Project kick-off: benchtop clinical centrifuge for eight tubes

Small clinics and practice laboratories want to spin their own blood and urine samples instead of sending them out. We will build them a benchtop centrifuge with an eight-place tube rotor, 2,000 a year, for 110 V markets, with an IEC C14 mains inlet.

Tubes are the 16 x 100 class: up to 17 mm across and 105 mm long, or 109 mm overall with 18 mm caps, and up to 25 g filled. They need at least 3,300 g at the tube's bottom. Run-up and stopping may take 60 s each. Rotors for capillaries and microtubes will follow on the same shaft, at up to 11,000 rpm, so users must be able to change rotors.

Closed, it must stay within 300 mm wide, 360 mm deep and 245 mm high. One person carries it, so 8 kg at most.

The lid stays locked until standstill, also in a power cut, and withstands a 100 N pull at its front edge. Closing it takes no more than 40 N. Without power, staff must be able to free it with a push of 20 N or less on a simple tool. Users will sometimes load it unevenly; it must then stop itself unharmed. IEC 61010-2-020 applies, including containment of a burst rotor.

Rooms are at 2 to 40 °C. Spills must not reach live parts. Surfaces are wiped with water and 70% ethanol; the rotor and whatever holds the tubes must survive an autoclave at 121 °C.

Works cost should stay under 450 dollars, without tooling.

We have machining, sheet metal, welding, electronics assembly and final test in house. Regular suppliers cover plastics and rubber moulding, castings, forgings, pressings, spinnings, extrusions, springs, tube work, plating, painting, printing and catalogue electrics.

## Design

**Eight tubes inside 300 mm**

The width limit decides the rotor. If the tubes swing out flat, eight 18 mm caps with 4 mm yoke arms between them need their tops at (9 + 2)/sin 22.5° = 28.7 mm from the axis. A 109 mm tube then ends at 138 mm. Running clearance, chamber, guard and housing wall take about 15 mm more a side, so the machine is 305 mm wide. I choose a fixed angle.

At 38° the mouths can sit 30.5 mm from the axis. A tube stands 97 mm deep, so its bottom is at 30.5 + 97 sin 38° = 90 mm. At 6,000 rpm that gives 1.118 x 10⁻⁵ x 9.02 x 6,000² = 3,630 g. The rotor is 194 mm across and turns in a 204 mm bowl, with 5 mm to the wall and 4.6 mm sideways at its foot, where the bowl's corner is rounded.

The mouth radius is as small as the caps allow. At 109 mm overall, neighbouring caps pass with about 0.2 mm between them.

**Where the motor goes**

The motor drives the rotor directly. A belt would need a second pair of bearings in their own housing and two pulleys, and the cost aim has no room for them. A bought brushless motor, 24 V, 100 W and good for 13,000 rpm, covers this rotor and the later ones.

Height is the difficulty. The motor's top is at 112 mm and the bowl's underside at 85 mm. Under a flat, closed floor the rotor and lid would have to rise at least 27 mm, and the machine would be 247 mm high against 245. So the rotor is a hollow bell and the motor reaches up into it through a 96 mm hole in the bowl. A rubber boot closes that hole, and a 34 mm slinger on the spindle roofs the boot's neck against spills.

I estimate the loaded rotor's inertia at 0.0045 kg m². The motor gives about 24 V/1,361 rad/s = 0.0176 N m/A, or 0.074 N m at 4.2 A. Run-up is 0.0045 x 628/0.074 = 38 s, and I expect 45 to 50 s with air drag. The energy at speed is ½ x 0.0045 x 628² = 890 J. A 15 ohm brake resistor takes 24²/15 = 38 W, so at full power it takes up this energy in 23 s. Air drag helps, but the braking fades as the speed falls. A thermostat sits in series with it.

**Uneven loads**

The motor stands on a 3 mm plate on three rubber buffers, so that an uneven rotor can orbit instead of shaking the bench. A sensor board on the motor reports the orbit, and the drive board cuts the power when it grows. If it moves straight sideways, the spindle meets the boot's neck after 4 mm, before the rotor has used its 4.6 mm to the bowl. How far it also tilts is to be tested.

**The rotor and its seat**

A moulded plastic rotor would be cheap, but each full tube pulls outward with about 0.025 x 0.06 x 628² = 590 N, and the rotor goes through the autoclave. In aluminium 7075-T6 I estimate up to 40 MPa at speed, against a yield above 400 MPa. Cut from solid, the blank would weigh π x 97² x 77.5 x 0.0028 = 6.4 kg for a rotor of about 0.9 kg, so I have it forged, then turned, bored and hard anodised. A 1.8 mm skirt keeps the wind off the tubes.

Each tube stands in a lift-out sleeve of stainless tube, 18 x 0.4 mm, with its tip spun shut and a rolled bead that hangs in the rotor. An EPDM cushion supports the glass.

The rotor sits on a cone that narrows from 26 to 20 mm over 10 mm. That is 16.7° a side, too steep to stick. A 3 mm cross pin drives it. A captive M8 nut holds it down through a disc spring and takes a 6 mm box spanner. The rotor runs anticlockwise from above, so run-up tightens the nut. A rotor left standing on the pin is 8.5 mm high, and the nut's 7.2 mm of thread then can't reach.

**Containing a burst**

One thick drawn chamber could be both bowl and guard, but its press tools don't pay at 2,000 a year. I separate the jobs. The bowl is spun from stainless steel, 0.8 mm thick. Round it stands a 2 mm steel strip, 76 mm high, rolled, butt welded and carried on four legs screwed to the chassis. I estimate that half a rotor brings 170 J, so both halves bring 340 J. The ring holds about 100,000 mm³ of steel, and at 235 MPa it absorbs that with 340,000/(235 x 100,000) = 1.4% stretch. Only a disruption test can prove it.

**A lid that stays shut without power**

A solenoid that holds the lock would let go in a power cut. Here a spring holds the catch and the solenoid only draws it. The lid's zinc striker pushes the catch aside as it falls, and the hook snaps into the striker's window with 2.7 mm of overlap. Two switches report separately that the striker is down and the catch home.

A 100 N pull at the finger tab, 233 mm from the hinge, becomes 108 N at the striker, 216 mm away. The gasket may add 25 N, so I size the lock for 150 N. The hook's lip, 2 mm thick and 3.5 mm deep, then bends at 150 x 2.8/4.08 = 103 MPa, about half the 205 MPa at which 304 stainless yields.

Without power, a pin pushed through a 3.2 mm hole above the display runs onto a ramp on the catch.

**Shells, air and electronics**

Mains electronics sit inside, so housing, base and lid are injection moulded in flame-retardant PC-ABS. The spare depth goes in front of the chamber, where the lock, keys and display fit under a sloping panel. The lid is two shells with the window and striker trapped between them. The rotor pumps its warm air out through a 57 x 8 mm duct under the lid's back edge.

Chassis, front plate and motor plate are laser-cut galvanised steel, with the bends kept clear of the holes. Hinge blocks and striker are zinc die castings; spindle, nut and catch bushes are turned. The gasket is moulded silicone, so far without the slip coating that its lip needs, and a foam ring seals the bowl's flange to the housing. Motor, 150 W supply, fused inlet, solenoid, switches and display are bought.

**Building it**

Feet go on the base, then the chassis with its electronics, then the motor with plate, sensor board and spindle. Guard ring, bowl and boot follow from above. The housing is built up separately with display, keys, lock and lid, plugged in, lowered and screwed from below. The rotor goes on last.

**Check against the brief**

- Closed size: met, 270 x 320 x 220 mm against 300 x 360 x 245 mm.
- Mass: met, 7.0 kg against 8 kg.
- Tubes: met without caps, at up to 17 mm in a 17.2 mm bore. Capped ones fit only if the caps stay above the sleeve's mouth, 97 mm from the tube's bottom; longer caps would catch there. A 100 mm tube stands out by just 3 mm, so the buyer must tell us how far the caps reach down, and the sleeves must be shortened if that is more. The largest capped ones clear each other by only 0.2 mm, and short tubes will need adapters.
- 3,300 g: met, 3,630 g.
- Run-up and stop in 60 s: to be tested; 45 to 50 s expected for the run-up.
- Later rotors at 11,000 rpm: users can change rotors with a 6 mm box spanner, and the motor allows the speed. I put the shaft's resonance above 9,500 rpm with this rotor, so each new one must be tested, also for containment.
- Locked until standstill and in a power cut: the spring does the second; the first is to be tested with the controller.
- 100 N pull: the hook holds; the whole path through striker, lid and hinges is to be tested.
- Closing force: about 28 N expected with a dry gasket, to be tested. A tacky lip could need 50 N, which would miss, and might also leave the 10 N solenoid too weak to open. The gasket's lip therefore needs a slip coating, which has yet to be specified in the model and then tested for both forces after repeated wiping with ethanol.
- Release without power: about 10 N expected while ramp and bushes are greased. Quite dry it needs 30 N or more and misses, so the grease is a service item. That leaves the need open: before release, ramp and bushes must get surfaces that slide dry at 20 N or less.
- Uneven load, burst rotor and the rest of IEC 61010-2-020: to be tested.
- Spills, wiping and 2 to 40 °C: to be tested.
- Autoclave: metals and EPDM suit 121 °C; the rotor's glued magnets are to be tested. Common neodymium stands only about 80 °C, so they must be specified in a grade for 150 °C, with a glue to match.
- 110 V and C14: met; the supply takes 85 to 264 V.
- Cost: not costed; parts and labour have to be added up against the 450 dollars before release. Direct drive, the forged blank, the spun bowl with its plain strip guard and the catalogue electrics serve it.

One need is missed: the friction washers hold the lid only near upright. Lower down it sinks onto the catch. It can come down on a hand in the rotor, so before release the hinges must be given enough friction to hold it at every angle. Nearly shut, the lid pulls with about 0.34 x 9.81 x 0.104 = 0.35 N m, and the two washers hold some 0.07 N m. Washers five times as strong would bend the lid's ears with about 20 MPa for good, and PC-ABS creeps under that. So the hinges need friction parts of their own, about 0.2 N m a side, and these and their seats in ears and blocks have to be worked out. Closing will then take about 2 N more. The model doesn't have this added hinge friction yet.

design.py (build123d, millimetres) builds the pieces and their assembly, and ends with product, the parts list, where each made piece names the folder of its shop programs. Its other words: bodies: what moves as one, the first standing still; joins: how the copies of a body hold; joints: a tree, each at 0 in the pose drawn; after: joints that move first; holds_by: the pair that keeps a setting, or hand, or load; stops: copies that meet at the end of a range; followers: pushed along until they touch; springs: their two ends; order: each copy with the way it comes from, and how far; show: about six seconds of the product at work; comes_out: pulls right out; along: threaded on before the wire is fixed; bends: pressed aside as the other moves; yearly: how many are made in a year; spec: the ratings, loads, sizes and flows of such a product; aside: pushed off its place meanwhile; harnesses: wires and cables with their ends, holds and runs, cut to length. Part 1 of 3:

FILE: design.py
"""Benchtop centrifuge with its 8-place tube rotor. The rotor's axis is z; lid pieces are drawn shut."""
from functools import cache
from math import cos, radians, sin, tan

from build123d import *


# Housing. One row each 15 degrees from the front: radius at the seam, radius and height of the shoulder,
# radius and height of the ridge, hollow of the panel above the ridge, radius of the deck
HOUSING_ROWS = [
    (185.5, 185, 62.5, 180, 66, 1.2, 121.5), (182, 181.3, 64.5, 175, 69, 2.4, 121), (171.5, 170, 68, 159.5, 79, 3.8, 119.5),
    (155.5, 151, 79, 135.5, 113, 3, 117), (143, 134.5, 111, 122.5, 147.5, 1.2, 115), (137.5, 129.5, 139, 118, 165, 0, 114),
    (135, 128, 151, 115.5, 171, 0, 114), (136.5, 129.5, 152, 119.5, 171, 0, 118), (140.5, 133.5, 146, 126, 165, 0, 124),
    (142.5, 135, 141, 127.5, 160, 0, 125), (141, 135, 140, 127.5, 160, 0, 125), (136.5, 131.5, 140, 124.5, 160, 0, 122),
    (134.5, 130, 140, 123.5, 160, 0, 121)]
WALL = 3
SEAM_Z, DECK_Z, RIM_Z, COLLAR_Z = 51.5, 176, 179.5, 161
MOUTH_R, RIM_R = 99, 102
STEP_Z, STEP_W, RIM_GAP_W, RIM_GAP_Z = 172, 156, 93, 175  # the deck and the rim are lower at the hinges
SCOOP_AT, SCOOP_R = (0, -150, 193), 36
RELEASE_Z, RELEASE_D = 141, 3.2
RELEASE_GUIDES = [(-2.7, -129.5), (2.7, -123)]  # two ribs lead the emergency pin to the catch's ramp
DISPLAY = Plane((0, -143, 116.5), x_dir=(1, 0, 0), z_dir=(0, -cos(radians(22.5)), sin(radians(22.5))))
VIEW_W, VIEW_H, DISPLAY_T, DISPLAY_SCREW_X = 60, 30, 7, 38
DISPLAY_SOCKET_X = -22
DISPLAY_PILOT, DISPLAY_PILOT_DEPTH = 1.7, 5.5  # drilled after moulding
KEY_SPOTS = [(0, 84.5), (22, 85.5), (43, 88), (61.5, 92.5)]  # x and z, from the middle outward
KEY_D, KEY_PROUD, KEY_T, KEY_TRAVEL = 12.5, 1.6, 8, 0.3
KEY_FLANGE_D, KEY_FLANGE_T = 15.5, 1.1  # behind the panel
PILOT, BOSS_D, CLEAR = 2.3, 5.8, 3.4  # for 2.9 tapping screws and M3
BIG_PILOT, BIG_CLEAR = 2.8, 4.5  # for 3.5 tapping screws and M4

# Base: inset from the seam and height; the back is steeper to take the inlet
FLOOR_Z, BASE_WALL = 21, 2.5
BASE_PROFILE = [(26, FLOOR_Z), (17.5, 22.5), (10.5, 27), (5, 36), (1.7, 44.5), (0, 50.7)]
BASE_FULLNESS = [1] * 9 + [0.8, 0.5, 0.35, 0.35]
CASE_SCREWS = [(0, -178), (-118, -65), (118, -65), (-95.5, 95.5), (95.5, 95.5)]
FEET = [(-57, -123), (57, -123), (-70, 80), (70, 80)]
FOOT_D, FOOT_H, FOOT_BOSS_D = 25, 10, 22
LOCATOR_ROWS = (2, 5, 7, 10)  # ribs that lead the housing onto the base
LOCATOR = [(1.5, FLOOR_Z), (1.5, SEAM_Z), (3.5, SEAM_Z), (3.7, SEAM_Z + 2.5), (5, SEAM_Z + 4.5), (8, SEAM_Z + 4.5), (8.6, FLOOR_Z)]

# Lid
LID_ROWS = [123, 122, 118, 114.5, 111.5] + [110.5] * 8
LID_WALL, LID_EDGE_Z, LID_PARTING_Z, LID_TOP_Z = 2.5, 177, 183, 220
LID_CROWN = [(107.5, 204, 10), (104.5, 209.5, 45), (98.5, 212.5, 78), (62, 217.5, 85), (24, LID_TOP_Z, 90)]  # radius, height, slope
TAB_AT, TAB_R, TAB_Z = (0, -108, 177), 22, 183.2
HOOD_W, HOOD_Y, HOOD_Z, HOOD_GAP_Z = 150, 100, 211, 196
LINER_R, FLANGE_R, LIP_Z, FLANGE_Z, CEILING_Z = 98, 104, 183, 188, 203
WELL_R, WELL_Z, WINDOW_Z = 15.5, 195, 215.5
DISH_CORNER, DISH_DRAFT, BAY_ANGLE, BAY_BLEND = 14, 2, 33, 16  # between the gasket's ends the dish runs out into a bay
PAD_Y, PAD_LEAN, SLOPE_Y, SLOPE_R = 94, tan(radians(1)), 35, 380  # the bay's flat back carries the ears; the ceiling curves down to it
VOLUTE = [(3, 24, 4, 1.2), (-31, 98, 22, 9)]  # the ridge that leads the air to the duct: x, y, width and height at its ends
DUCT_W, DUCT_SILL_Z, DUCT_ROOF_Z, DUCT_CORNER, DUCT_END_R = 57, 188.5, 196.5, 5, 105.5  # it blows out under the shell's back edge
APRON_Y, APRON_R, APRON_T, APRON_Z = 100.5, 62, 2, RIM_GAP_Z + 0.5  # the curved wall under the duct closes the rim's gap
GASKET_CURL, GASKET_Z = 28, 181.8  # its ends follow the bay's flanks up to the hinges
LID_SCREWS = [(0, -85, CEILING_Z), (-64.5, 86, FLANGE_Z), (64.5, 86, FLANGE_Z)]
HINGE_Y, HINGE_Z, HINGE_PIN_D, HINGE_PIN_L, HINGE_PIN_X = 104, 180, 4, 22, 34
EAR_X, EAR_T, EAR_R, EAR_CORNER, EAR_ROOT_Y, EAR_TOP_Z = (36.25, 48.25), 5, 6, 0.8, 91, 195
BLADE_X, BLADE_T, POST_X, POST_W, POST_L, POST_TOP_Z = 42.25, 6, 55.75, 9, 12, 189
LID_OPEN, LID_STOP, HEEL = 76, 100, (9, 12)  # at the stop the inner ears stand on the deck, this far behind the pins
STRIKER_Y, STRIKER_TIP_Z, STRIKER_BAR_Z, STRIKER_TOP_Z, STRIKER_HEAD_W = -112.5, 165, 168.3, FLANGE_Z + LID_WALL, 9
SHELF_RIB_X, SHELF_RIB = 6, [(-116, 189), (-116, 191), (-100, 205), (-88, 209.5), (-78, 209.5), (-60, 204), (-90, 189)]  # carry the striker's shelf

# Rotor and drive
PLACES, LEAN, ROTOR_TURN = 8, 38, 35
SLEEVE_MOUTH = Plane((30.5, 0, 171), x_dir=(0, 1, 0), z_dir=(-sin(radians(LEAN)), 0, cos(radians(LEAN))))
SLEEVE_BORE, SLEEVE_T, TUBE_DEPTH = 17.2, 0.4, 97  # 16x100 tube hole; caps of 18 clear each other to 109 overall
SLEEVE_L, SLEEVE_STRAIGHT, SLEEVE_TIP_R, SLEEVE_CORNER, SLEEVE_FLARE = 99, 91, 3, 2, 0.7
BEAD_D, BEAD_FROM, BEAD_TO = 21.5, 3.8, 8.5  # the sleeve hangs on its bead
CUSHION_H, CUSHION_DISH = 3.5, 8
POCKET_D, POCKET_END, SPOT_FACE_D = 18.25, 62, 22  # measured from the sleeve's mouth
ROTOR_R, ROTOR_FOOT_Z, ROTOR_TOP_Z, HUB_Z, WEB_Z, WEB_TOP_Z, WEB_HOLE = 97, 93, 170.5, 130, 152, 155, 12.2
ROTOR_OUTSIDE = [(ROTOR_R, ROTOR_FOOT_Z), (ROTOR_R, 112), (46.5, ROTOR_TOP_Z)]
ROTOR_RECESS = [(43, ROTOR_TOP_Z), (23, WEB_TOP_Z)]
ROTOR_HOLLOW = [(78, HUB_Z), (95.2, 110), (95.2, ROTOR_FOOT_Z)]  # a thin skirt keeps the wind off the sleeves
ROTOR_RELIEF = [(28, 128), (29.5, 144, 5), (63, 144, 5), (64.5, 128)]  # a groove round the hub, left as forged
CONE_D, CONE_TOP_D, CONE_TOP_Z = 26, 20, 140
# A rotor that stands on the pin is so high that its nut can't reach the thread
DRIVE_PIN_D, DRIVE_PIN_L, DRIVE_PIN_Z, DRIVE_SLOT = 3, 32, 137, (36, 3.2, 9.5)
MAGNET_R, MAGNET_D, MAGNET_T = 20, 10, 3
SPINDLE_D, SPINDLE_Z, SPINDLE_TOP_Z, SET_SCREW_Z, SLINGER_D, SLINGER_Z = 20, 114, 151, 120, 34, (127, 129)
DISC_SPRING = (12.2, 25, 0.7)  # DIN 2093, pressed flat by the nut
THREAD_D, THREAD_PITCH, THREAD_CORE, THREAD_Z, THREAD_GRIP = 8, 1.25, 6.8, 142.2, 7.2
NUT_Z, NUT_H, NUT_FLANGE_D, NUT_FLANGE_T = WEB_TOP_Z + DISC_SPRING[2], 12, 18, 2
NUT_NECK_D, NUT_NECK_H, NUT_TIP_D, NUT_FLATS = 10, 6, 7, 6  # the tip takes a 6 mm box spanner
TAIL_D, TAIL_BORE, TAIL_L = 12, 8.5, 15
CIRCLIP_GROOVE, CIRCLIP_AT = (11.5, 1.1), -13.7  # DIN 471
MOTOR_D, MOTOR_Z, MOTOR_TOP_Z, MOTOR_SCREW_R, SHAFT_D, SHAFT_TOP_Z = 57, 53, 112, 20, 8, 126
BOWL_R, BOWL_T, BOWL_Z, BOWL_TOP_Z, BOWL_CORNER, BOWL_HOLE_R = 102, 0.8, 85, 164, 10, 48
BOWL_RIM_R, BOWL_FLARE = 105.5, 2
SEAL_R, SEAL_Z, SEAL_H, SEAL_RIB_R, SEAL_RIB_Z = 101.5, 163.3, 6, (103, 104.6), 168  # flange and rib squeeze the foam by a third

# Guard ring round the bowl, welded to four legs that are screwed to the chassis
GUARD_R, GUARD_T, GUARD_Z, GUARD_H = 104, 2, 86, 76
LEG_TURNS, LEG_T, LEG_W, LEG_H, LEG_FOOT = (40, 140, 220, 320), 3, 28, 90, 20
LEG_HOLES, LEG_HOLE, CLINCH_HOLE = [(14, -7), (14, 7)], 5.5, 6.4

# Chassis and what stands on it
SHEET, BEND_R, CHASSIS_Z, BOARD_T = 2, 2, 33, 1.6
CHASSIS_TOP = CHASSIS_Z + SHEET
CHASSIS_EDGE = [(70, -128), (110, -66), (110, 66), (86, 96), (33, 108)]
CHASSIS_SCREWS, CHASSIS_HOLE = [(-74, -100), (74, -100), (-46, 92), (46, 92)], 3.9
CHASSIS_TIES = [(-50, 68), (72, -52)]
ISOLATOR_R, ISOLATOR_H, MOTOR_PLATE_T = 48, 15, 3
PILLARS, PILLAR_HOLE = [(x, y) for x in (-44, 44) for y in (-48, 48)], 6.4
BOARD_Z, BOARD_AT, BOARD_SIZE, BOARD_HOLES = 41, (0, -90), (132, 68), (124, 60)
SUPPLY_AT, SUPPLY_SIZE, SUPPLY_HOLES = (-79, 0), (50.8, 101.6), (44.5, 95.3)
RESISTOR_AT, RESISTOR_HOLES = (84, 8), [(-10.7, -20), (10.7, 20)]
THERMOSTAT_AT, THERMOSTAT_HOLES, THERMOSTAT_TABS, THERMOSTAT_H = (101, 2), 24, 12, 20
EARTH_AT, STRAPS_AT, MOTOR_EARTH_AT, BOWL_EARTH_AT, TAG_T = (22, 72), (62, 74), (34, 20), (70, 40), 0.8
INLET_Y, INLET_Z, INLET_CUT, INLET_TAB_Z = 125.5, 70, (47.5, 27.5), 90  # IEC 60320 C14
SENSOR_Z, SENSOR_AT, SENSOR_SIZE, SENSOR_HOLES = 115, (0, -24), (34, 23), [(-13, 7), (13, 7)]

# Front plate with the lock and the key board. Places are x and z, those of FRONT_SCREWS x and y
FRONT_Y, FRONT_FOOT_Z, FRONT_TOP_Z, FRONT_SCREWS = -107.5, 110, 171, [(-57, -116), (57, -116)]
FORK_X, FORK_Z, NOTCH_W, NOTCH_Z = 28, 166.5, 12, 163
DRIP_W, DRIP_Z, DRIP_L, DRIP_ANGLE = 28, 68, 20, 75  # a lip leads what falls through the striker's slot past the drive board
CATCH_Y, CATCH_SWING, PIVOT, CATCH_STOP, CATCH_GUIDE, LINK = -111.5, 15, (0, 154), (13.65, 160.5), (-8, 125), (25, 154)
CATCH_STUDS = [PIVOT, CATCH_STOP, CATCH_GUIDE]  # at all three the catch runs, greased, between a shoulder and a washer
EYE_X, EYE_R = LINK[0] + 0.5, 4
CATCH_EDGE = [(13, 150), (EYE_X, 150), (EYE_X, 158), (9, 158), (9, 169), (6, 172), (2, 172), (-0.8, 169.2),
              (-0.8, 168.5), (2.8, 168.5), (2.8, 160), (-2, 160), (-5, 157), (-5, 151), (-2, 148), (7.5, 148), (7.5, 146)]
CATCH_TOE = [(7.5, 135), (7.5, 133), (-19, 133), (-20, 132), (-20, 129), (-18, 128), (-16, 129.5), (-11, 129.5),
             (-6, 127.6), (0, 127), (6, 127.6), (13, 134)]
RAMP_X, RAMP_Z, RAMP_L, RAMP_ANGLE = 5.5, (135, 146), 14.5, 65
BUSH_D, BUSH_H, JOURNAL_D, JOURNAL_H = 12, 1.9, 5, 2.2
SOLENOID_Z, SOLENOID_W, SOLENOID_L, SOLENOID_AXIS, SOLENOID_HOLES, COIL_D, PLUNGER_D = 137, 20, 35, 8, 20, 15, 7
SPRING_D, SPRING_WIRE, SPRING_L, SPRING_FREE = 8.5, 0.5, 12, 19
SWITCHES = [(-16.5, 155.2), (-34, 118.1)]  # read apart: the striker is down, and the catch has swung out and come home
SWITCH_HOLES, SWITCH_T, SWITCH_SPACER, LEVER_HINGE = 9.5, 6.4, 3, (-8.6, 7.6)
LEVER_FREE, LEVER_PRESSED, LEVER_END = 12.5, 5, 2
KEY_BOARD_Y, KEY_BOARD_AT, KEY_BOARD_SIZE = -121.5, (0, 86), (140, 30)
KEY_BOARD_HOLES = [(-49, 76), (-11, 96), (11, 96), (49, 76)]
FRONT_TIES = [(-38, 81), (22, 84), (-18, 106)]
TACT_H, TACT_D, TACT_HEAD, TACT_GRIP = 7.3, 6.8, 3.8, 3
KEY_SOCKET, KEY_GRIP = 3.7, 2  # square, pressed on the flats of the switch's head

LOW = (Align.CENTER, Align.CENTER, Align.MIN)
HIGH = (Align.CENTER, Align.CENTER, Align.MAX)
CUT = Mode.SUBTRACT
UP = Vector(0, 0, 1)
KEYS = [(side * KEY_SPOTS[k][0], KEY_SPOTS[k][1]) for k in range(4) for side in ((1, -1) if k else (1,))]
ISOLATORS = [tuple(p.position)[:2] for p in PolarLocations(ISOLATOR_R, 3, 90)]
MOTOR_SCREWS = [tuple(p.position)[:2] for p in PolarLocations(MOTOR_SCREW_R, 3, 90)]
BAY_FLANK = Vector(0, LINER_R + BAY_BLEND).rotate(Axis.Z, -BAY_ANGLE)  # the centre of its curve
HINGE_SCREWS = [(side * x, HINGE_Y) for side in (1, -1) for x in (BLADE_X, POST_X)]
STANDOFFS = [(x + i * w / 2, y + j * h / 2) for (x, y), (w, h) in ((BOARD_AT, BOARD_HOLES), (SUPPLY_AT, SUPPLY_HOLES))
             for i in (-1, 1) for j in (-1, 1)]
SOLENOID_SCREWS = [(LINK[0], SOLENOID_Z - (SOLENOID_L + side * SOLENOID_HOLES) / 2) for side in (-1, 1)]
LEGS = [Rot(0, 0, turn) * Pos(GUARD_R + GUARD_T, 0, CHASSIS_TOP) for turn in LEG_TURNS]
GUARD_SCREWS = [tuple((leg * Pos(*p)).position)[:2] for leg in LEGS for p in LEG_HOLES]
THERMOSTAT_SCREWS = [(THERMOSTAT_AT[0], THERMOSTAT_AT[1] + side * THERMOSTAT_HOLES / 2) for side in (-1, 1)]
SWITCH_SCREWS = [(x + side * SWITCH_HOLES / 2, z) for x, z in SWITCHES for side in (-1, 1)]


# ---- Shaping helpers

def level(z):
    return Plane.XY.offset(z)


def upright(y):
    """The plane at y that faces the user."""
    return Plane.XZ.offset(-y)


def profile(points):
    """The outline through (x, y) or (x, y, corner radius)."""
    with BuildSketch() as outline:
        Polygon(*[p[:2] for p in points], align=None)
        for x, y, radius in (p for p in points if len(p) == 3):
            fillet(outline.vertices().sort_by_distance((x, y, 0))[0], radius)
    return outline.sketch


def turned(points):
    """The profile (r, z) revolved about z."""
    with BuildPart() as body:
        with BuildSketch(Plane.XZ):
            add(profile(points))
        revolve(axis=Axis.Z)
    return body.part


def pegs(spots, d, z, height, draft=0.6):
    """Round bosses or core pins, d across at z, that widen over height (negative: downward)."""
    wide = d / 2 + abs(height) * tan(radians(draft))
    peg = turned([(0, z), (d / 2, z), (wide, z + height), (0, z + height)])
    return [Pos(x, y) * peg for x, y, *_ in spots]


def pilots(spots, d, z, depth):
    """Drafted holes for tapping screws that come from below."""
    return pegs(spots, d - (depth - 4) / 50, z + depth, -depth - 1)


def ring(radii, heights):
    """The right half of a closed curve, one point each 15 degrees from the front."""
    heights = heights if isinstance(heights, tuple) else [heights] * 13
    return [Vector(0, -r, z).rotate(Axis.Z, 15 * k) for k, (r, z) in enumerate(zip(radii, heights))]


def inward(curve, by, below=None, above=None):
    """The curve moved into the body, square to the skin that runs from below to above."""
    along = [Vector(1, 0, 0), *(b - a for a, b in zip(curve, curve[2:])), Vector(-1, 0, 0)]
    rise = [(p - a).normalized() + (b - p).normalized() for a, p, b in zip(below, curve, above)] if below else [UP] * 13
    by = by if isinstance(by, list) else [by] * 13
    return [p - t.cross(u).normalized() * d for p, t, u, d in zip(curve, along, rise, by)]


def blend(below, crease, above, size):
    """Three curves that round off a crease."""
    a, b = ([p + (q - p) * (size / ((q - p).length + 3 * size)) for p, q in zip(crease, side)] for side in (below, above))
    return [a, [(p + q * 2 + r) / 4 for p, q, r in zip(a, crease, b)], b]


def skin(*bands):
    """A solid lofted smoothly through each band of curves, with flat ends."""
    def closed(half):
        ends = [Vector(half[1].X, 0, 0), Vector(-half[-2].X, 0, 0)]
        right = Edge.make_spline(half, ends, parameters=list(range(len(half))), scale=False)
        return Wire([right, right.mirror(Plane.YZ)])
    faces = [face for band in bands for face in Shell.make_loft([closed(c) for c in band]).faces()]
    return Solid(Shell([Face(closed(bands[0][0])), *faces, Face(closed(bands[-1][-1]))])).fix()


# ---- Housing, keys, base

@cache
def housing_form(wall=0):
    seam_r, shoulder_r, shoulder_z, ridge_r, ridge_z, hollow, deck_r = zip(*HOUSING_ROWS)
    seam, shoulder, ridge, deck = ring(seam_r, SEAM_Z - wall), ring(shoulder_r, shoulder_z), ring(ridge_r, ridge_z), ring(deck_r, DECK_Z)
    seam, shoulder, ridge = inward(seam, wall), inward(shoulder, wall, seam, ridge), inward(ridge, wall, shoulder, deck)
    deck = inward(ring(deck_r, DECK_Z - wall), 0.7 * wall)
    panel = [[d + (r - d) * down - h * share for d, r, h in zip(deck, ridge, ring(hollow, 0))] for down, share in ((0.8, 1), (0.4, 0.4))]
    low, mid, top = blend(seam, shoulder, ridge, 1.5), blend(shoulder, ridge, panel[0], 2), blend(panel[1], deck, inward(deck, 3), 1.5)
    return skin([seam, low[0]], low, [low[2], mid[0]], mid, [mid[2], *panel, top[0]], top)


@cache
def key_seat(x, z):
    """The plane that touches the panel at a key."""
    point, normal = min(housing_form().find_intersection_points(Axis((x, -200, z), (0, 1, 0))), key=lambda hit: hit[0].Y)
    return Plane(point, x_dir=normal.cross(Vector(0, 1, 0)), z_dir=normal)


def key_rod(x, z, *steps):
    """A rod along y through circles (diameter, height over the panel) that lie parallel to the panel."""
    seat = key_seat(x, z)
    planes = [Plane(seat.origin + (0, h / seat.z_dir.Y, 0), seat.x_dir, seat.z_dir) for _, h in steps]
    return Solid.make_loft([Wire.make_circle(d / 2, plane) for (d, _), plane in zip(steps, planes)], ruled=True)


@cache
def front_openings():
    """Key holes, display window and emergency release hole: all open toward -y."""
    with BuildPart() as openings:
        for x, z in KEYS:
            add(key_rod(x, z, (KEY_D + 0.8, -5), (KEY_D + 1.1, 4)))
        for depth, wider, higher in ((-1, 0, 0), (2, 0.2, 0.2), (12, 1, 0)):
            shift = -depth * DISPLAY.y_dir.Y / DISPLAY.y_dir.Z
            with BuildSketch(DISPLAY.offset(depth)):
                flare = 14 if depth > 2 else 0
                with Locations((0, shift + 0.4 * flare)):
                    RectangleRounded(VIEW_W + wider, VIEW_H + higher + flare, 1 + flare / 7)
        loft(ruled=True)
        with BuildSketch(upright(-133)):
            with Locations((0, RELEASE_Z)):
                Circle(RELEASE_D / 2)
        extrude(amount=14, taper=-1.5)
    return openings.part


def display_seat():
    """The frame and two posts behind the window, filled straight up to the wall."""
    with BuildPart() as seat:
        for x, w, h, depth in ((0, VIEW_W + 5, VIEW_H + 5, 0), (-DISPLAY_SCREW_X, 4.6, 5, DISPLAY_T), (DISPLAY_SCREW_X, 4.6, 5, DISPLAY_T)):
            foot, head = (DISPLAY.from_local_coords((x, side * h / 2, -depth)) for side in (-1, 1))
            for p in (foot + (0, -14, -4), foot, head, head + (0, -0.4, 20)):
                with BuildSketch(level(p.Z)):
                    with Locations((x, p.Y)):
                        Rectangle(w + 0.024 * (p.Z - foot.Z), p.Y + 170, align=(Align.CENTER, Align.MAX))
            loft(ruled=True)
    return seat.part


def front_plate_ribs():
    """A gusset on each of the front plate's bosses, two forks under the deck that hold its top edge, and the emergency pin's guides."""
    with BuildPart() as ribs:
        with BuildSketch(level(FRONT_FOOT_Z + 1)):
            with Locations(*FRONT_SCREWS):
                Rectangle(1.6, 30, align=(Align.CENTER, Align.MAX))
        extrude(amount=50, taper=-0.6)
        with BuildSketch(level(FORK_Z)):
            for y, depth in ((FRONT_Y - SHEET - 4.2, 8), (FRONT_Y + 1.7, 3)):
                with Locations((-FORK_X, y), (FORK_X, y)):
                    Rectangle(1.8, depth)
        extrude(amount=10, taper=-0.6)
        with BuildSketch(level(RELEASE_Z - 5)):
            with Locations(*RELEASE_GUIDES):
                Rectangle(1.8, 20, align=(Align.CENTER, Align.MAX))
        extrude(amount=35, taper=-0.6)
    return ribs.part


def inlet_notch():
    with BuildPart() as notch:
        with BuildSketch(upright(INLET_Y - 3)):
            with Locations((0, SEAM_Z - 1)):
                Trapezoid(INLET_CUT[0] + 10, INLET_Z + 17.5 - SEAM_Z, 86.5, align=(Align.CENTER, Align.MIN))
        extrude(amount=-60)
    return notch.part


@cache
def housing_moulding():
    with BuildPart() as room:
        add(housing_form(WALL))
        with BuildSketch(level(STEP_Z - WALL)):
            with Locations((0, 100)):
                Rectangle(STEP_W + 2 * WALL, 80)
            Circle(RIM_R - 2, mode=CUT)
        extrude(amount=10, taper=-1, mode=CUT)
        add(turned([(0, COLLAR_Z), (SEAL_R - 1.1, COLLAR_Z), (SEAL_R, BOWL_TOP_Z), (SEAL_R + 0.2, DECK_Z), (0, DECK_Z)]), mode=CUT)
        add(turned([*[(r, SEAL_RIB_Z) for r in SEAL_RIB_R], (SEAL_RIB_R[1] + 0.15, DECK_Z), (SEAL_RIB_R[0] - 0.15, DECK_Z)]), mode=CUT)
        with Locations(SCOOP_AT):
            Sphere(SCOOP_R + 2, mode=CUT)
        add(pegs(CASE_SCREWS, BOSS_D, SEAM_Z, 115, 0.5) + pegs(FRONT_SCREWS, BOSS_D, FRONT_FOOT_Z, 50, 0.5), mode=CUT)
        with BuildSketch(level(SEAM_Z + 1)):  # ribs from the case bosses to the wall
            for x, y in CASE_SCREWS:
                SlotCenterPoint((1.03 * x, 1.03 * y), (1.05 * x, 1.05 * y), 1.8)
        extrude(amount=112, taper=-0.6, mode=CUT)
        add(front_plate_ribs(), mode=CUT)
        add(display_seat(), mode=CUT)
        with Locations(DISPLAY):
            Box(VIEW_W + 4, VIEW_H + 4, DISPLAY_T, align=HIGH)
    with BuildPart() as housing:
        add(housing_form())
        with BuildSketch(level(STEP_Z)):
            with Locations((0, 100)):
                Rectangle(STEP_W, 80)
        extrude(amount=10, taper=-10, mode=CUT)
        add(turned([(0, STEP_Z - 1), (RIM_R + 0.3, STEP_Z - 1), (RIM_R, RIM_Z - 0.5), (RIM_R - 0.5, RIM_Z), (0, RIM_Z)]))
        with BuildSketch(level(RIM_GAP_Z)):
            with Locations((0, 100)):
                Rectangle(RIM_GAP_W, 40)
        extrude(amount=5, taper=-10, mode=CUT)
        with BuildSketch(level(DECK_Z - 0.2)):  # seat of the warning label
            Circle(117.5)
            Circle(105, mode=CUT)
            Polygon((0, 0), (-52, -130), (52, -130), align=None, mode=Mode.INTERSECT)
        extrude(amount=1, mode=CUT)
        with Locations(SCOOP_AT):
            Sphere(SCOOP_R, mode=CUT)
        add(room.part, mode=CUT)
        add(pegs([(0, 0)], 2 * MOUTH_R, COLLAR_Z - 1, 25, 1), mode=CUT)
        add(front_openings(), mode=CUT)
        for z, w, d in ((DECK_Z - WALL - 0.5, 4.5, 9.2), (DECK_Z + 0.5, 7, 9.4)):  # the striker's slot narrows to centre it
            with BuildSketch(level(z)):
                with Locations((0, STRIKER_Y)):
                    Rectangle(w, d)
        loft(mode=CUT)
        add(inlet_notch(), mode=CUT)
        add(pegs(HINGE_SCREWS, 6.2, STEP_Z - WALL - 1, 5), mode=CUT)
        add(pilots(CASE_SCREWS[:1], PILOT, SEAM_Z, 9) + pilots(CASE_SCREWS[1:], PILOT, SEAM_Z, 24), mode=CUT)
        add(pilots(FRONT_SCREWS, PILOT, FRONT_FOOT_Z, 24), mode=CUT)
    return housing.part


def make_housing():
    with BuildPart() as housing:
        add(housing_moulding())
        with Locations(DISPLAY.offset(-DISPLAY_T)), GridLocations(2 * DISPLAY_SCREW_X, 0, 2, 1):
            Cylinder(DISPLAY_PILOT / 2, DISPLAY_PILOT_DEPTH, align=LOW, mode=CUT)
    return housing.part


def key_place(x, z):
    """A key's origin lies on its switch's button; z points to the user."""
    return Location(Plane((x, KEY_BOARD_Y - BOARD_T - TACT_H, z), x_dir=key_seat(x, z).x_dir, z_dir=(0, -1, 0)))


def make_key(rank):
    x, z = KEY_SPOTS[rank]
    reach = key_place(x, z).position.Y - key_seat(x, z).origin.Y
    back = key_place(x, z).inverse()
    panel, root = Plane(back * Location(key_seat(x, z))), KEY_PROUD - KEY_T
    with BuildPart() as key:
        add(pegs([(0, 0)], 7, -KEY_GRIP, reach + 12))
        split(bisect_by=panel, keep=Keep.BOTTOM)
        add(back * key_rod(x, z, (KEY_D + 0.1, root), (KEY_D - 0.2, KEY_PROUD - 1), (KEY_D - 0.8, KEY_PROUD - 0.3), (KEY_D - 2, KEY_PROUD)))
        add(back * key_rod(x, z, (KEY_FLANGE_D, root), (KEY_FLANGE_D - 0.1, root + KEY_FLANGE_T)))
        add(back * key_rod(x, z, (9.4, KEY_PROUD - 0.3), (9.9, KEY_PROUD + 0.3)), mode=CUT)
        add(pegs([(0, 0)], KEY_SOCKET - 0.1, -1, reach + 6, -0.5)[0].split(panel.offset(-1), Keep.BOTTOM), mode=CUT)
        for height, lead_in in ((0, 0), (0.4 - KEY_GRIP, 0), (-KEY_GRIP, 0.6)):
            with BuildSketch(level(height)):
                Rectangle(KEY_SOCKET + lead_in, KEY_SOCKET + lead_in)
        loft(ruled=True, mode=CUT)
    return key.part


@cache
def base_form(wall=0):
    seam = [row[0] for row in HOUSING_ROWS]
    curves = [inward(ring(seam, z), [inset * f for f in BASE_FULLNESS]) for inset, z in BASE_PROFILE]
    if wall:
        floor = [p + UP * wall for p in inward(curves[0], 0.4 * wall)]
        curves = [floor, *(inward(c, wall, a, b) for a, c, b in zip(curves, curves[1:], curves[2:])), inward(curves[-1], 1.2 * wall)]
        return skin(curves, [curves[-1], inward(ring(seam, SEAM_Z + 1), 1.15 * wall)])
    groove = inward(ring(seam, SEAM_Z), 1.2)
    return skin(curves, [curves[-1], groove])


def locators():
    seam = ring([row[0] for row in HOUSING_ROWS], 0)
    places = [Plane(p, x_dir=(q - p).cross(UP), z_dir=UP) for p, q in zip(seam, inward(seam, 1))]
    right = [places[k] * web(0, 2, FLOOR_Z, LOCATOR) for k in LOCATOR_ROWS]
    return right + [rib.mirror(Plane.YZ) for rib in right]


def make_base():
    ribs, boss_r, well_r, floor = locators(), FOOT_BOSS_D / 2, FOOT_BOSS_D / 2 - BASE_WALL, FLOOR_Z + BASE_WALL
    with BuildPart() as room:
        add(base_form(BASE_WALL))
        with Locations(*FEET):
            add(turned([(0, FOOT_H + BASE_WALL), (well_r, FOOT_H + BASE_WALL, 1.2), (well_r + 0.4, floor, 3.5), (well_r + 4, floor + 1), (0, floor + 1)]))
        add(pegs(FEET, 7.5, FOOT_H + 12, -11) + pegs(CHASSIS_SCREWS, 8, CHASSIS_Z, -11), mode=CUT)
        add(pegs(CASE_SCREWS, 10, SEAM_Z, -29) + ribs, mode=CUT)
    with BuildPart() as base:
        add(base_form())
        add([rib.split(level(SEAM_Z - 2)) for rib in ribs])
        with Locations(*FEET):
            add(turned([(0, FOOT_H), (boss_r, FOOT_H, 1.5), (boss_r + 0.5, FLOOR_Z - 0.2, 1.5), (boss_r + 4, FLOOR_Z + 0.8), (0, FLOOR_Z + 0.8)]))
        add(room.part, mode=CUT)
        add(pegs(CASE_SCREWS, 6.2, SEAM_Z - 2, -28) + pegs(CASE_SCREWS, 3.2, SEAM_Z + 1, -4, 0), mode=CUT)
        add(pegs(FEET, BIG_PILOT, FOOT_H + 10, -11, 0) + pegs(CHASSIS_SCREWS, BIG_PILOT, CHASSIS_Z - 8, 9, 0), mode=CUT)
        with BuildSketch(level(FLOOR_Z - 1)):  # vents
            with Locations((-70, 0), (70, 0), (0, -90)), GridLocations(0, 8, 1, 8):
                SlotOverall(44, 3)
        extrude(amount=BASE_WALL + 2, taper=2, mode=CUT)
    return base.part


FOOT_SEAT_Z = 5.5


def make_foot():
    return turned([(5, 0), (FOOT_D / 2, 0, 1.5), (FOOT_D / 2 - 0.5, 6, 6), (9.5, FOOT_H), (1.9, FOOT_H), (1.9, FOOT_SEAT_Z), (4.7, FOOT_SEAT_Z)])


# ---- Lid

@cache
def lid_form(wall=0):
    edge, widest = (ring([r - wall - inset for r in LID_ROWS], z) for inset, z in ((-0.2 if wall else 0.1, LID_EDGE_Z - wall), (0, LID_PARTING_Z)))
    crown = [ring([r - wall * cos(radians(slope))] * 13, z - wall * sin(radians(slope))) for r, z, slope in LID_CROWN]
    waist = inward([(a + b) / 2 for a, b in zip(widest, crown[0])], -0.6)
    with BuildPart() as form:
        add(skin([edge, widest], [widest, waist, crown[0]], crown[:3], crown[2:]))
        with BuildPart() as hood:
            with BuildSketch(level(LID_PARTING_Z)) as plan:
                with Locations((0, HOOD_Y - 25)):
                    Rectangle(HOOD_W - 2 * wall, 50 - 2 * wall)
            extrude(amount=HOOD_Z - wall - LID_PARTING_Z, taper=3)
            fillet(hood.edges().group_by(Axis.Z)[-1].sort_by(Axis.Y)[-1], 12 - wall)
            extrude(plan.sketch, amount=LID_EDGE_Z - wall - LID_PARTING_Z, taper=-1 if wall else 1)
    return form.part


def tab_dome(radius, floor):
    with BuildPart() as dome:
        with Locations(TAB_AT):
            Sphere(radius, rotation=(0, 0, 90))
        split(bisect_by=level(floor))
    return dome.part


def make_lid_shell():
    hollow = tab_dome(TAB_R - LID_WALL, LID_PARTING_Z - 2)
    with BuildPart() as room:
        add(lid_form(LID_WALL))
        add(hollow & pegs([(0, 0)], 2 * (LID_ROWS[0] - 4), LID_TOP_Z, -45)[0])
        add(pegs([(0, STRIKER_Y)], 3.5, STRIKER_TOP_Z, 10), mode=CUT)  # holds the striker down in its socket
        for spot in LID_SCREWS:
            add(pegs([spot], BOSS_D, spot[2] + LID_WALL, 25), mode=CUT)
    with BuildPart() as shell:
        add(tab_dome(TAB_R, TAB_Z))
        add(hollow - pegs([(0, 0)], 2 * (LID_ROWS[0] + 0.1), LID_PARTING_Z - 3, 20)[0], mode=CUT)
        add(lid_form())
        add(room.part, mode=CUT)
        with BuildSketch(level(HOOD_GAP_Z)):  # open at the back for hinges and air
            with Locations((0, HOOD_Y + 5)):
                Rectangle(HOOD_W - 8, 24)
        extrude(amount=-22, taper=-3, mode=CUT)
        add(pegs([(0, 0)], 2 * WELL_R + 1.3, LID_TOP_Z + 1, -5), mode=CUT)
        for spot, depth in zip(LID_SCREWS, (8, 17, 17)):
            add(pilots([spot], PILOT, spot[2] + LID_WALL, depth), mode=CUT)
    return shell.part


def dish_plan(grow):
    with BuildSketch() as plan:
        Circle(LINER_R + grow)
        with Locations((0, PAD_Y)):
            RectangleRounded(2 * (BAY_FLANK.X - BAY_BLEND + grow), 60, 20)
        fillet(plan.vertices().group_by(Axis.Y)[-3], BAY_BLEND - grow)
    return plan.sketch


@cache
def liner_form(wall=0):
    """The room under the liner, or with wall the liner's back: a dish with a bay at the hinges and a volute ridge."""
    top, back, reach = CEILING_Z + wall, PAD_Y + wall, 130
    with BuildPart() as form:
        extrude(level(COLLAR_Z) * dish_plan(wall + (FLANGE_Z - COLLAR_Z) * tan(radians(DISH_DRAFT))), amount=50, taper=DISH_DRAFT)
        with BuildSketch(Plane.YZ):
            with Locations((SLOPE_Y, CEILING_Z - SLOPE_R)):
                Circle(SLOPE_R + wall)
                Rectangle(2 * reach, SLOPE_R + wall, align=(Align.MAX, Align.MIN))
        extrude(amount=reach, both=True, mode=Mode.INTERSECT)
        fillet(form.edges().filter_by(lambda e: e.bounding_box().min.Z > LIP_Z).filter_by(Axis.X, reverse=True), DISH_CORNER + wall)
        split(bisect_by=Plane((0, back, HINGE_Z), z_dir=(0, -1, -PAD_LEAN)))
        fillet(form.faces().sort_by(Axis.Y)[-1].edges().sort_by(Axis.Z)[1:], 1.2 + wall)
        split(bisect_by=level(FLANGE_Z if wall else APRON_Z - 1))
        if wall:
            with BuildSketch(Plane((0, 0, FLANGE_Z), x_dir=(-1, 0, 0), z_dir=-UP)):  # the gasket's lip
                add(dish_plan(wall))
                split(bisect_by=upright(back - 1))
            extrude(amount=FLANGE_Z - LIP_Z, taper=1)
        else:
            add(turned([(0, top + 1), (30, top + 1), (30, top), (WELL_R + 9, top, 6), (WELL_R + 2.5, WELL_Z, 1), (0, WELL_Z)]), mode=CUT)
        for x, y, w, h in VOLUTE:
            with BuildSketch(upright(y)):
                add(profile([(x - w, top + 0.5), (x, top - h, w / 3), (x + w / 2, top + 0.5)]))
        loft(mode=CUT)
    return form.part


def duct_form(wall=0):
    """The air outlet's passage, or with wall its outside: an arch that widens toward the back."""
    with BuildPart() as duct:
        for y, flare in ((PAD_Y - 0.5, wall), (PAD_Y + 90, wall + 1.3)):
            with BuildSketch(upright(y)) as arch:
                with Locations((0, HINGE_Z)):
                    Trapezoid(DUCT_W + 2 * flare, DUCT_ROOF_Z - HINGE_Z + flare, 89, align=(Align.CENTER, Align.MIN))
                fillet(arch.vertices().group_by(Axis.Y)[-1], DUCT_CORNER + flare)
        loft(ruled=True)
    return duct.part


def apron():
    """Solid, up to its back, which is drafted both ways from the pins' level."""
    with BuildPart() as body:
        for way, height in ((1, DUCT_SILL_Z - HINGE_Z), (-1, HINGE_Z - APRON_Z)):
            with BuildSketch(Plane((0, 0, HINGE_Z), x_dir=(way, 0, 0), z_dir=UP * way)):
                with Locations((0, APRON_Y - APRON_R)):
                    Circle(APRON_R + APRON_T)
                with Locations((0, PAD_Y)):
                    Rectangle(2 * EAR_X[0] - EAR_T - 1, 2 * APRON_T)
                split(bisect_by=upright(PAD_Y - 1), keep=Keep.BOTTOM)
            extrude(amount=height, taper=1)
    return body.part


def apron_hollow(grow=0):
    """The room before the apron; it meets both pads at the duct's corners."""
    return pegs([(0, APRON_Y - APRON_R)], 2 * (APRON_R + grow) - 0.5, CEILING_Z, -30)[0]


def make_lid_liner():
    back = PAD_Y + LID_WALL
    with BuildPart() as liner:
        add(liner_form(LID_WALL))
        with BuildSketch(level(FLANGE_Z)):  # flange behind the gasket, with the striker's shelf and two screw tabs
            Circle(FLANGE_R)
            with Locations((0, EAR_ROOT_Y + 0.5)):
                Rectangle(2 * FLANGE_R, 30, align=(Align.CENTER, Align.MIN), mode=CUT)
            with Locations((0, STRIKER_Y + 4.2)):
                Trapezoid(34, 20, 64, rotation=180)
            with Locations(*[spot[:2] for spot in LID_SCREWS[1:]]):
                Circle(5)
        extrude(amount=LID_WALL)
        with BuildSketch(Plane.YZ):  # the pads reach down to the pins' level
            add(profile([(PAD_Y - 1, HINGE_Z), (back, HINGE_Z), (back - PAD_LEAN * (FLANGE_Z - HINGE_Z), FLANGE_Z), (PAD_Y - 1, FLANGE_Z)]))
        extrude(amount=EAR_X[1], both=True)
        for side in (-1, 1):
            add([hinge_ear(side * EAR_X[0], heel=True), hinge_ear(side * EAR_X[1]), web(side * SHELF_RIB_X, 2, FLANGE_Z, SHELF_RIB)])
        add(duct_form(LID_WALL) & pegs([(0, 0)], 2 * DUCT_END_R, CEILING_Z, -30)[0])
        add(duct_form(), mode=CUT)
        add(apron())
        add(liner_form(), mode=CUT)
        add(apron_hollow().split(level(DUCT_SILL_Z), Keep.BOTTOM), mode=CUT)
        add(turned([(0, CEILING_Z + 3), (WELL_R + 9, CEILING_Z + 3), (WELL_R + 3, WELL_Z + 3.5), (0, WELL_Z + 3.5)]), mode=CUT)
        add(pegs([(0, 0)], 2 * WELL_R + 3.4, WINDOW_Z, WELL_Z + 2 - WINDOW_Z))
        add(pegs([(0, 0)], 2 * WELL_R - 0.6, WINDOW_Z + 1, -24), mode=CUT)
        with BuildSketch(level(FLANGE_Z)):  # the striker's socket
            with Locations((0, STRIKER_Y + 1.3)):
                RectangleRounded(14, 14, 1.5)
        extrude(amount=-3, taper=2)
        for w, d, depth in ((4.5, 8.5, 7), (STRIKER_HEAD_W + 0.3, 8.6, LID_WALL)):
            with Locations((0, STRIKER_Y, STRIKER_TOP_Z)):
                Box(w, d, depth, align=HIGH, mode=CUT)
        add(pegs(LID_SCREWS[:1], 12, CEILING_Z + LID_WALL, -LID_WALL, 5))
        add(pegs(LID_SCREWS[:1], 6.2, CEILING_Z, -4), mode=CUT)
        for spot in LID_SCREWS:
            add(pegs([spot], CLEAR, spot[2] - 1, 5, 0), mode=CUT)
        with Locations(*[Pos(0, HINGE_Y, HINGE_Z) * Rot(0, turn, 0) for turn in (-90, 90)]):
            add(hinge_bore(), mode=CUT)
    return liner.part


def hinge_bore():
    return pegs([(0, 0)], HINGE_PIN_D + 0.15, EAR_X[0] - EAR_T / 2 - 2, 110, 0.25)[0]


def web(x, thick, parting_z, outline):
    """An upright plate at x with the outline (y, z), drafted both ways from its parting."""
    with BuildPart() as plate:
        with BuildSketch(Plane.YZ.offset(x)):
            add(profile(outline))
        extrude(amount=thick, both=True)
        for side in (-1, 1):
            for draft in (-0.01, 0.01):
                split(bisect_by=Plane((x + side * thick / 2, 0, parting_z), z_dir=(-side, 0, draft)))
    return plate.part


def hinge_ear(x, heel=False):
    """Square toward the chamber, and round behind the pin, where it swings past the deck."""
    sole = [tuple(Vector(y, STEP_Z - HINGE_Z).rotate(Axis.Z, LID_STOP))[:2] for y in HEEL]
    knuckle = [(-EAR_R - 0.2, 0), (-EAR_R, -EAR_R, EAR_CORNER), (EAR_R - 0.2, -EAR_R, EAR_R - 0.2), (EAR_R, 0), *(sole if heel else [(EAR_R - 0.2, 3, 4)])]
    root = [(PAD_Y + 2, EAR_TOP_Z), (EAR_ROOT_Y + 0.2, EAR_TOP_Z), (EAR_ROOT_Y, FLANGE_Z), (EAR_ROOT_Y + 0.5, HINGE_Z)]
    return web(x, EAR_T, HINGE_Z, [(HINGE_Y + y, HINGE_Z + z, *r) for y, z, *r in knuckle] + root)


def make_window():
    r, ledge = WELL_R + 0.5, LID_TOP_Z - LID_WALL
    return turned([(0, LID_TOP_Z), (r - 0.1, LID_TOP_Z), (r, ledge), (r + 3, ledge), (r + 3, WINDOW_Z), (r - 2, WINDOW_Z),
                   (r - 2.2, LID_TOP_Z - 2), (0, LID_TOP_Z - 2)])


# A channel that grips the liner's lip, and a tapered lip that meets the rim with a narrow land and bends back into the room behind it
GASKET_LAND_R, GASKET_PRESS = (99.9, 100.2), 0.6
GASKET_SECTION = [(96, 187), (96, 180.8), *[(r, RIM_Z - GASKET_PRESS) for r in GASKET_LAND_R], (100.5, 180), (98.5, GASKET_Z),
                  (103, GASKET_Z), (103, FLANGE_Z), (100.2, FLANGE_Z), (100.1, LIP_Z), (98.5, LIP_Z), (98.4, 187)]


def make_gasket():
    section = Rot(0, 0, 90 - BAY_ANGLE) * (Plane.XZ * profile(GASKET_SECTION))
    with BuildPart() as gasket:
        revolve(section, Axis(BAY_FLANK, -UP), GASKET_CURL)
        mirror(about=Plane.YZ)
        revolve(section, -Axis.Z, 360 - 2 * BAY_ANGLE)
    return gasket.part


def make_striker():
    with BuildPart() as striker:
        for z, w, d in ((STRIKER_TIP_Z, 1.4, 7), (STRIKER_TIP_Z + 1.8, 3.7, 7.7), (FLANGE_Z, 4.3, 8.3)):
            with BuildSketch(level(z)):
                RectangleRounded(w, d, 0.5)
        loft(ruled=True)
        with BuildSketch(level(FLANGE_Z)):  # the head
            RectangleRounded(STRIKER_HEAD_W, 8.3, 1)
        extrude(amount=LID_WALL, taper=2)
        add(striker_window(), mode=CUT)
    return striker.part


def striker_window():
    """Its floor is highest on the hook's side of the pivot, so a pull on the lid draws the catch in."""
    with BuildPart() as window:
        with BuildSketch(Plane.YZ.offset(2.5)):
            with Locations((0, STRIKER_BAR_Z)):
                RectangleRounded(3.8, 9, 0.4, align=(Align.CENTER, Align.MIN))
        extrude(amount=-30, taper=-1.5)
    return window.part


HINGE_SPIGOT_Z, HINGE_THREAD, HINGE_PIN_SEAT, HINGE_SEAT_DEPTH = STEP_Z - 2.7, 6.5, HINGE_PIN_D - 0.02, 18
HINGE_SEAT = Pos(BLADE_X - BLADE_T / 2, 0, HINGE_Z) * Rot(0, 90, 0)  # the pin's hole runs through the blade and ends blind in the post


def hinge_casting():
    with BuildPart() as block:
        with BuildSketch(Plane.YZ.offset(BLADE_X)):
            with Locations((0, HINGE_Z)):
                Circle(EAR_R)
            Polygon((-EAR_R - 0.2, STEP_Z), (EAR_R + 0.2, STEP_Z), (EAR_R, HINGE_Z), (-EAR_R, HINGE_Z), align=None)
        extrude(amount=BLADE_T, both=True)
        with BuildSketch(level(STEP_Z)):
            with Locations((BLADE_X, 0)):
                Rectangle(BLADE_T, 20)
        extrude(amount=20, taper=1, mode=Mode.INTERSECT)
        with BuildSketch(level(STEP_Z)):
            with Locations((POST_X, 0)):
                RectangleRounded(POST_W, POST_L, 2)
        extrude(amount=POST_TOP_Z - STEP_Z, taper=0.8)
        fillet(block.edges().group_by(Axis.Z)[-1], 0.8)
        with Locations(((BLADE_X + POST_X) / 2, 0, STEP_Z)):
            Box(POST_X - BLADE_X, POST_L - 1, 1.5, align=LOW)
        add(pegs([(BLADE_X, 0), (POST_X, 0)], 5.8, HINGE_SPIGOT_Z, STEP_Z - HINGE_SPIGOT_Z, 1.5))
    return block.part


def make_hinge_block():
    with BuildPart() as block:
        add(hinge_casting())
        r = HINGE_PIN_SEAT / 2
        add(HINGE_SEAT * turned([(0, 0), (r, 0), (r, HINGE_SEAT_DEPTH), (0, HINGE_SEAT_DEPTH + 0.6 * r)]), mode=CUT)
        with Locations((BLADE_X, 0, HINGE_SPIGOT_Z), (POST_X, 0, HINGE_SPIGOT_Z)):
            Cylinder(1.5, HINGE_THREAD, align=LOW, mode=CUT)
            Cylinder(1.25, HINGE_Z - HINGE_SPIGOT_Z, align=LOW, mode=CUT)
    return block.part


# ---- Rotor, drive and chamber

def make_rotor():
    bore, spot = POCKET_D / 2, SPOT_FACE_D / 2
    pocket = turned([(0, 0), (spot, 0), (spot, -BEAD_TO), (bore, -BEAD_TO), (bore, -POCKET_END), (0, -POCKET_END)])
    seat = [(WEB_HOLE / 2, WEB_TOP_Z), (WEB_HOLE / 2, WEB_Z), (CONE_TOP_D / 2, WEB_Z), (CONE_TOP_D / 2, CONE_TOP_Z), (CONE_D / 2, HUB_Z)]
    with BuildPart() as rotor:
        add(turned([*ROTOR_OUTSIDE, *ROTOR_RECESS, *seat, *ROTOR_HOLLOW]))
        add(turned(ROTOR_RELIEF), mode=CUT)
        with PolarLocations(0, PLACES):
            add(SLEEVE_MOUTH * pocket, mode=CUT)
        with BuildSketch(level(HUB_Z)):
            SlotOverall(*DRIVE_SLOT[:2])
        extrude(amount=DRIVE_SLOT[2], mode=CUT)
        with Locations((0, -MAGNET_R, HUB_Z), (0, MAGNET_R, HUB_Z)):  # two magnets tell this rotor from the others
            Cylinder(MAGNET_D / 2 + 0.05, MAGNET_T, align=LOW, mode=CUT)
    return rotor.part


def make_sleeve():
    """Thin tube with its tip spun shut, and a rolled bead and flare."""
    with BuildPart() as sleeve:
        for wall, mode in ((SLEEVE_T, Mode.ADD), (0, CUT)):
            r, less, floor, corner = SLEEVE_BORE / 2 + wall, SLEEVE_T - wall, -SLEEVE_L - wall, SLEEVE_CORNER + wall
            a, b = (r, -BEAD_FROM - less), (r, less - BEAD_TO)
            add(turned([(0, b[1]), b, (r, -SLEEVE_STRAIGHT - 0.3 * wall, corner), (SLEEVE_TIP_R + wall / 2, floor, corner), (0, floor)]), mode=mode)
            with BuildSketch(Plane.XZ):
                with BuildLine():
                    Polyline(b, (0, b[1]), (0, 0), (r + SLEEVE_FLARE, 0), (r, -4 * SLEEVE_FLARE), a)
                    ThreePointArc(a, (BEAD_D / 2 - less, -(BEAD_FROM + BEAD_TO) / 2), b)
                make_face()
            revolve(axis=Axis.Z, mode=mode)
    return sleeve.part

def make_cushion():
    """It fills the sleeve's tip and cradles the tube's round end; its origin is the sleeve's."""
    top_r = SLEEVE_TIP_R + (SLEEVE_BORE / 2 - SLEEVE_TIP_R) * CUSHION_H / (SLEEVE_L - SLEEVE_STRAIGHT)
    with BuildPart() as cushion:
        add(turned([(0, -SLEEVE_L), (SLEEVE_TIP_R, -SLEEVE_L, SLEEVE_CORNER), (top_r, CUSHION_H - SLEEVE_L), (0, CUSHION_H - SLEEVE_L)]))
        with Locations((0, 0, CUSHION_DISH - TUBE_DEPTH)):
            Sphere(CUSHION_DISH, mode=CUT)
    return cushion.part


SPINDLE_BORE, SPINDLE_BORE_DEPTH = SHAFT_D + 0.02, 12
SPINDLE_NOSE = [(THREAD_D / 2 - 1, SPINDLE_TOP_Z), (THREAD_D / 2, SPINDLE_TOP_Z - 1), (THREAD_D / 2, CONE_TOP_Z), (CONE_TOP_D / 2, CONE_TOP_Z),
                (CONE_D / 2, HUB_Z), (CONE_D / 2, SLINGER_Z[1]), (SLINGER_D / 2, SLINGER_Z[1])]


def make_spindle():
    """Its slinger roofs the boot's neck."""
    with BuildPart() as spindle:
        add(turned([(0, SPINDLE_TOP_Z), *SPINDLE_NOSE, (SLINGER_D / 2, SLINGER_Z[0]),
                    (SPINDLE_D / 2, SLINGER_Z[0]), (SPINDLE_D / 2, SPINDLE_Z), (0, SPINDLE_Z)]))
        floor = SPINDLE_Z + SPINDLE_BORE_DEPTH
        add(turned([(0, SPINDLE_Z), (SPINDLE_BORE / 2, SPINDLE_Z), (SPINDLE_BORE / 2, floor), (3.9, floor), (3.9, floor + 0.65), (0, floor + 3)]), mode=CUT)
        with Locations((0, 0, DRIVE_PIN_Z)):
            Cylinder(DRIVE_PIN_D / 2, DRIVE_PIN_L, rotation=(0, 90, 0), mode=CUT)
        with Locations((SPINDLE_D / 2, 0, SET_SCREW_Z)):
            Cylinder(2, SPINDLE_D, rotation=(0, 90, 0), mode=CUT)
    return spindle.part


NUT_THREAD, NUT_BORE_END = (SPINDLE_TOP_Z - NUT_Z - THREAD_GRIP, SPINDLE_TOP_Z - NUT_Z + 2.5), 0
NUT_TOP = [(NUT_TIP_D / 2 - 0.8, NUT_H), (NUT_TIP_D / 2, NUT_H - 0.8), (NUT_TIP_D / 2, NUT_NECK_H), (NUT_NECK_D / 2, NUT_NECK_H),
           (NUT_NECK_D / 2, NUT_FLANGE_T), (NUT_FLANGE_D / 2, NUT_FLANGE_T)]


def make_rotor_nut():
    """A slim cap nut with a hexagon tip; a circlip on its tail keeps it in the rotor.
    The rotor runs anticlockwise from above, so drag and run-up tighten the right-hand thread."""
    with BuildPart() as nut:
        add(turned([(0, NUT_H), *NUT_TOP, (NUT_FLANGE_D / 2, 0), (TAIL_D / 2, 0), (TAIL_D / 2, -TAIL_L), (0, -TAIL_L)]))
        with BuildSketch(level(NUT_NECK_H)):
            Circle(NUT_NECK_D / 2)
            RegularPolygon(NUT_FLATS / 2, 6, major_radius=False, mode=CUT)
        extrude(amount=NUT_H, mode=CUT)
        with Locations((0, 0, CIRCLIP_AT)):
            add(washer(CIRCLIP_GROOVE[0], NUT_FLANGE_D, CIRCLIP_GROOVE[1]), mode=CUT)
        for d, z in ((TAIL_BORE, NUT_THREAD[0]), (THREAD_D, NUT_THREAD[1]), (THREAD_CORE, NUT_BORE_END)):
            add(turned([(0, -TAIL_L), (d / 2, -TAIL_L), (d / 2, z), (0, z + 0.3 * d)]), mode=CUT)
    return nut.part


def make_bowl():
    floor, outside, under_rim = BOWL_Z + BOWL_T, BOWL_R + BOWL_T, BOWL_TOP_Z - BOWL_T
    with BuildPart() as bowl:
        add(turned([(BOWL_HOLE_R, BOWL_Z), (outside, BOWL_Z, BOWL_CORNER + BOWL_T), (outside, under_rim, BOWL_FLARE - BOWL_T), (BOWL_RIM_R, under_rim),
                    (BOWL_RIM_R, BOWL_TOP_Z), (BOWL_R, BOWL_TOP_Z, BOWL_FLARE), (BOWL_R, floor, BOWL_CORNER), (BOWL_HOLE_R, floor)]))
        add(pegs(PILLARS, PILLAR_HOLE, BOWL_Z - 1, 3, 0), mode=CUT)
    return bowl.part


def make_bowl_seal():
    """Closed-cell EPDM foam between the bowl's flange and the housing."""
    return washer(2 * SEAL_R, 2 * BOWL_RIM_R, SEAL_H)


def make_guard_ring():
    return washer(2 * GUARD_R, 2 * (GUARD_R + GUARD_T), GUARD_H)


def make_guard_leg():
    with BuildPart() as leg:
        with BuildSketch(Plane.XZ) as section:
            Polygon((0, 0), (LEG_FOOT, 0), (LEG_FOOT, LEG_T), (LEG_T, LEG_T), (LEG_T, LEG_H), (0, LEG_H), align=None)
            for corner, radius in (((0, 0, 0), 2 * LEG_T), ((LEG_T, LEG_T, 0), LEG_T)):
                fillet(section.vertices().sort_by_distance(corner)[0], radius)
        extrude(amount=LEG_W / 2, both=True)
        with Locations(*LEG_HOLES):
            Hole(LEG_HOLE / 2)
    return leg.part


BOOT_TOP_Z, BOOT_NECK_Z, BOOT_HOLE_R, BOOT_GROOVE = 123, 125.5, 14, 0.5  # the groove pinches the bowl's floor


def make_boot():
    """Its neck keeps spills out, and is the first thing that a swaying spindle meets."""
    r, floor = BOWL_HOLE_R, BOWL_Z + BOOT_GROOVE
    return turned([(r - 2, BOWL_Z - 2), (r + 0.3, BOWL_Z - 2), (r + 1, BOWL_Z), (r + 0.1, BOWL_Z), (r + 0.1, floor), (r + 4, floor),
                   (r + 4, floor + 1.5), (r, floor + 2.5), (r - 0.6, BOOT_TOP_Z, 4), (BOOT_HOLE_R + 2, BOOT_TOP_Z, 1), (BOOT_HOLE_R + 1.5, BOOT_NECK_Z),
                   (BOOT_HOLE_R, BOOT_NECK_Z), (BOOT_HOLE_R - 0.1, BOOT_TOP_Z - 2), (r - 2.6, BOOT_TOP_Z - 2, 2)])


# ---- Sheet metal. Each plan is the flat face without its tapped holes

def holes(spots, d):
    with BuildSketch() as circles:
        with Locations(*spots):
            Circle(d / 2)
    return circles.sketch
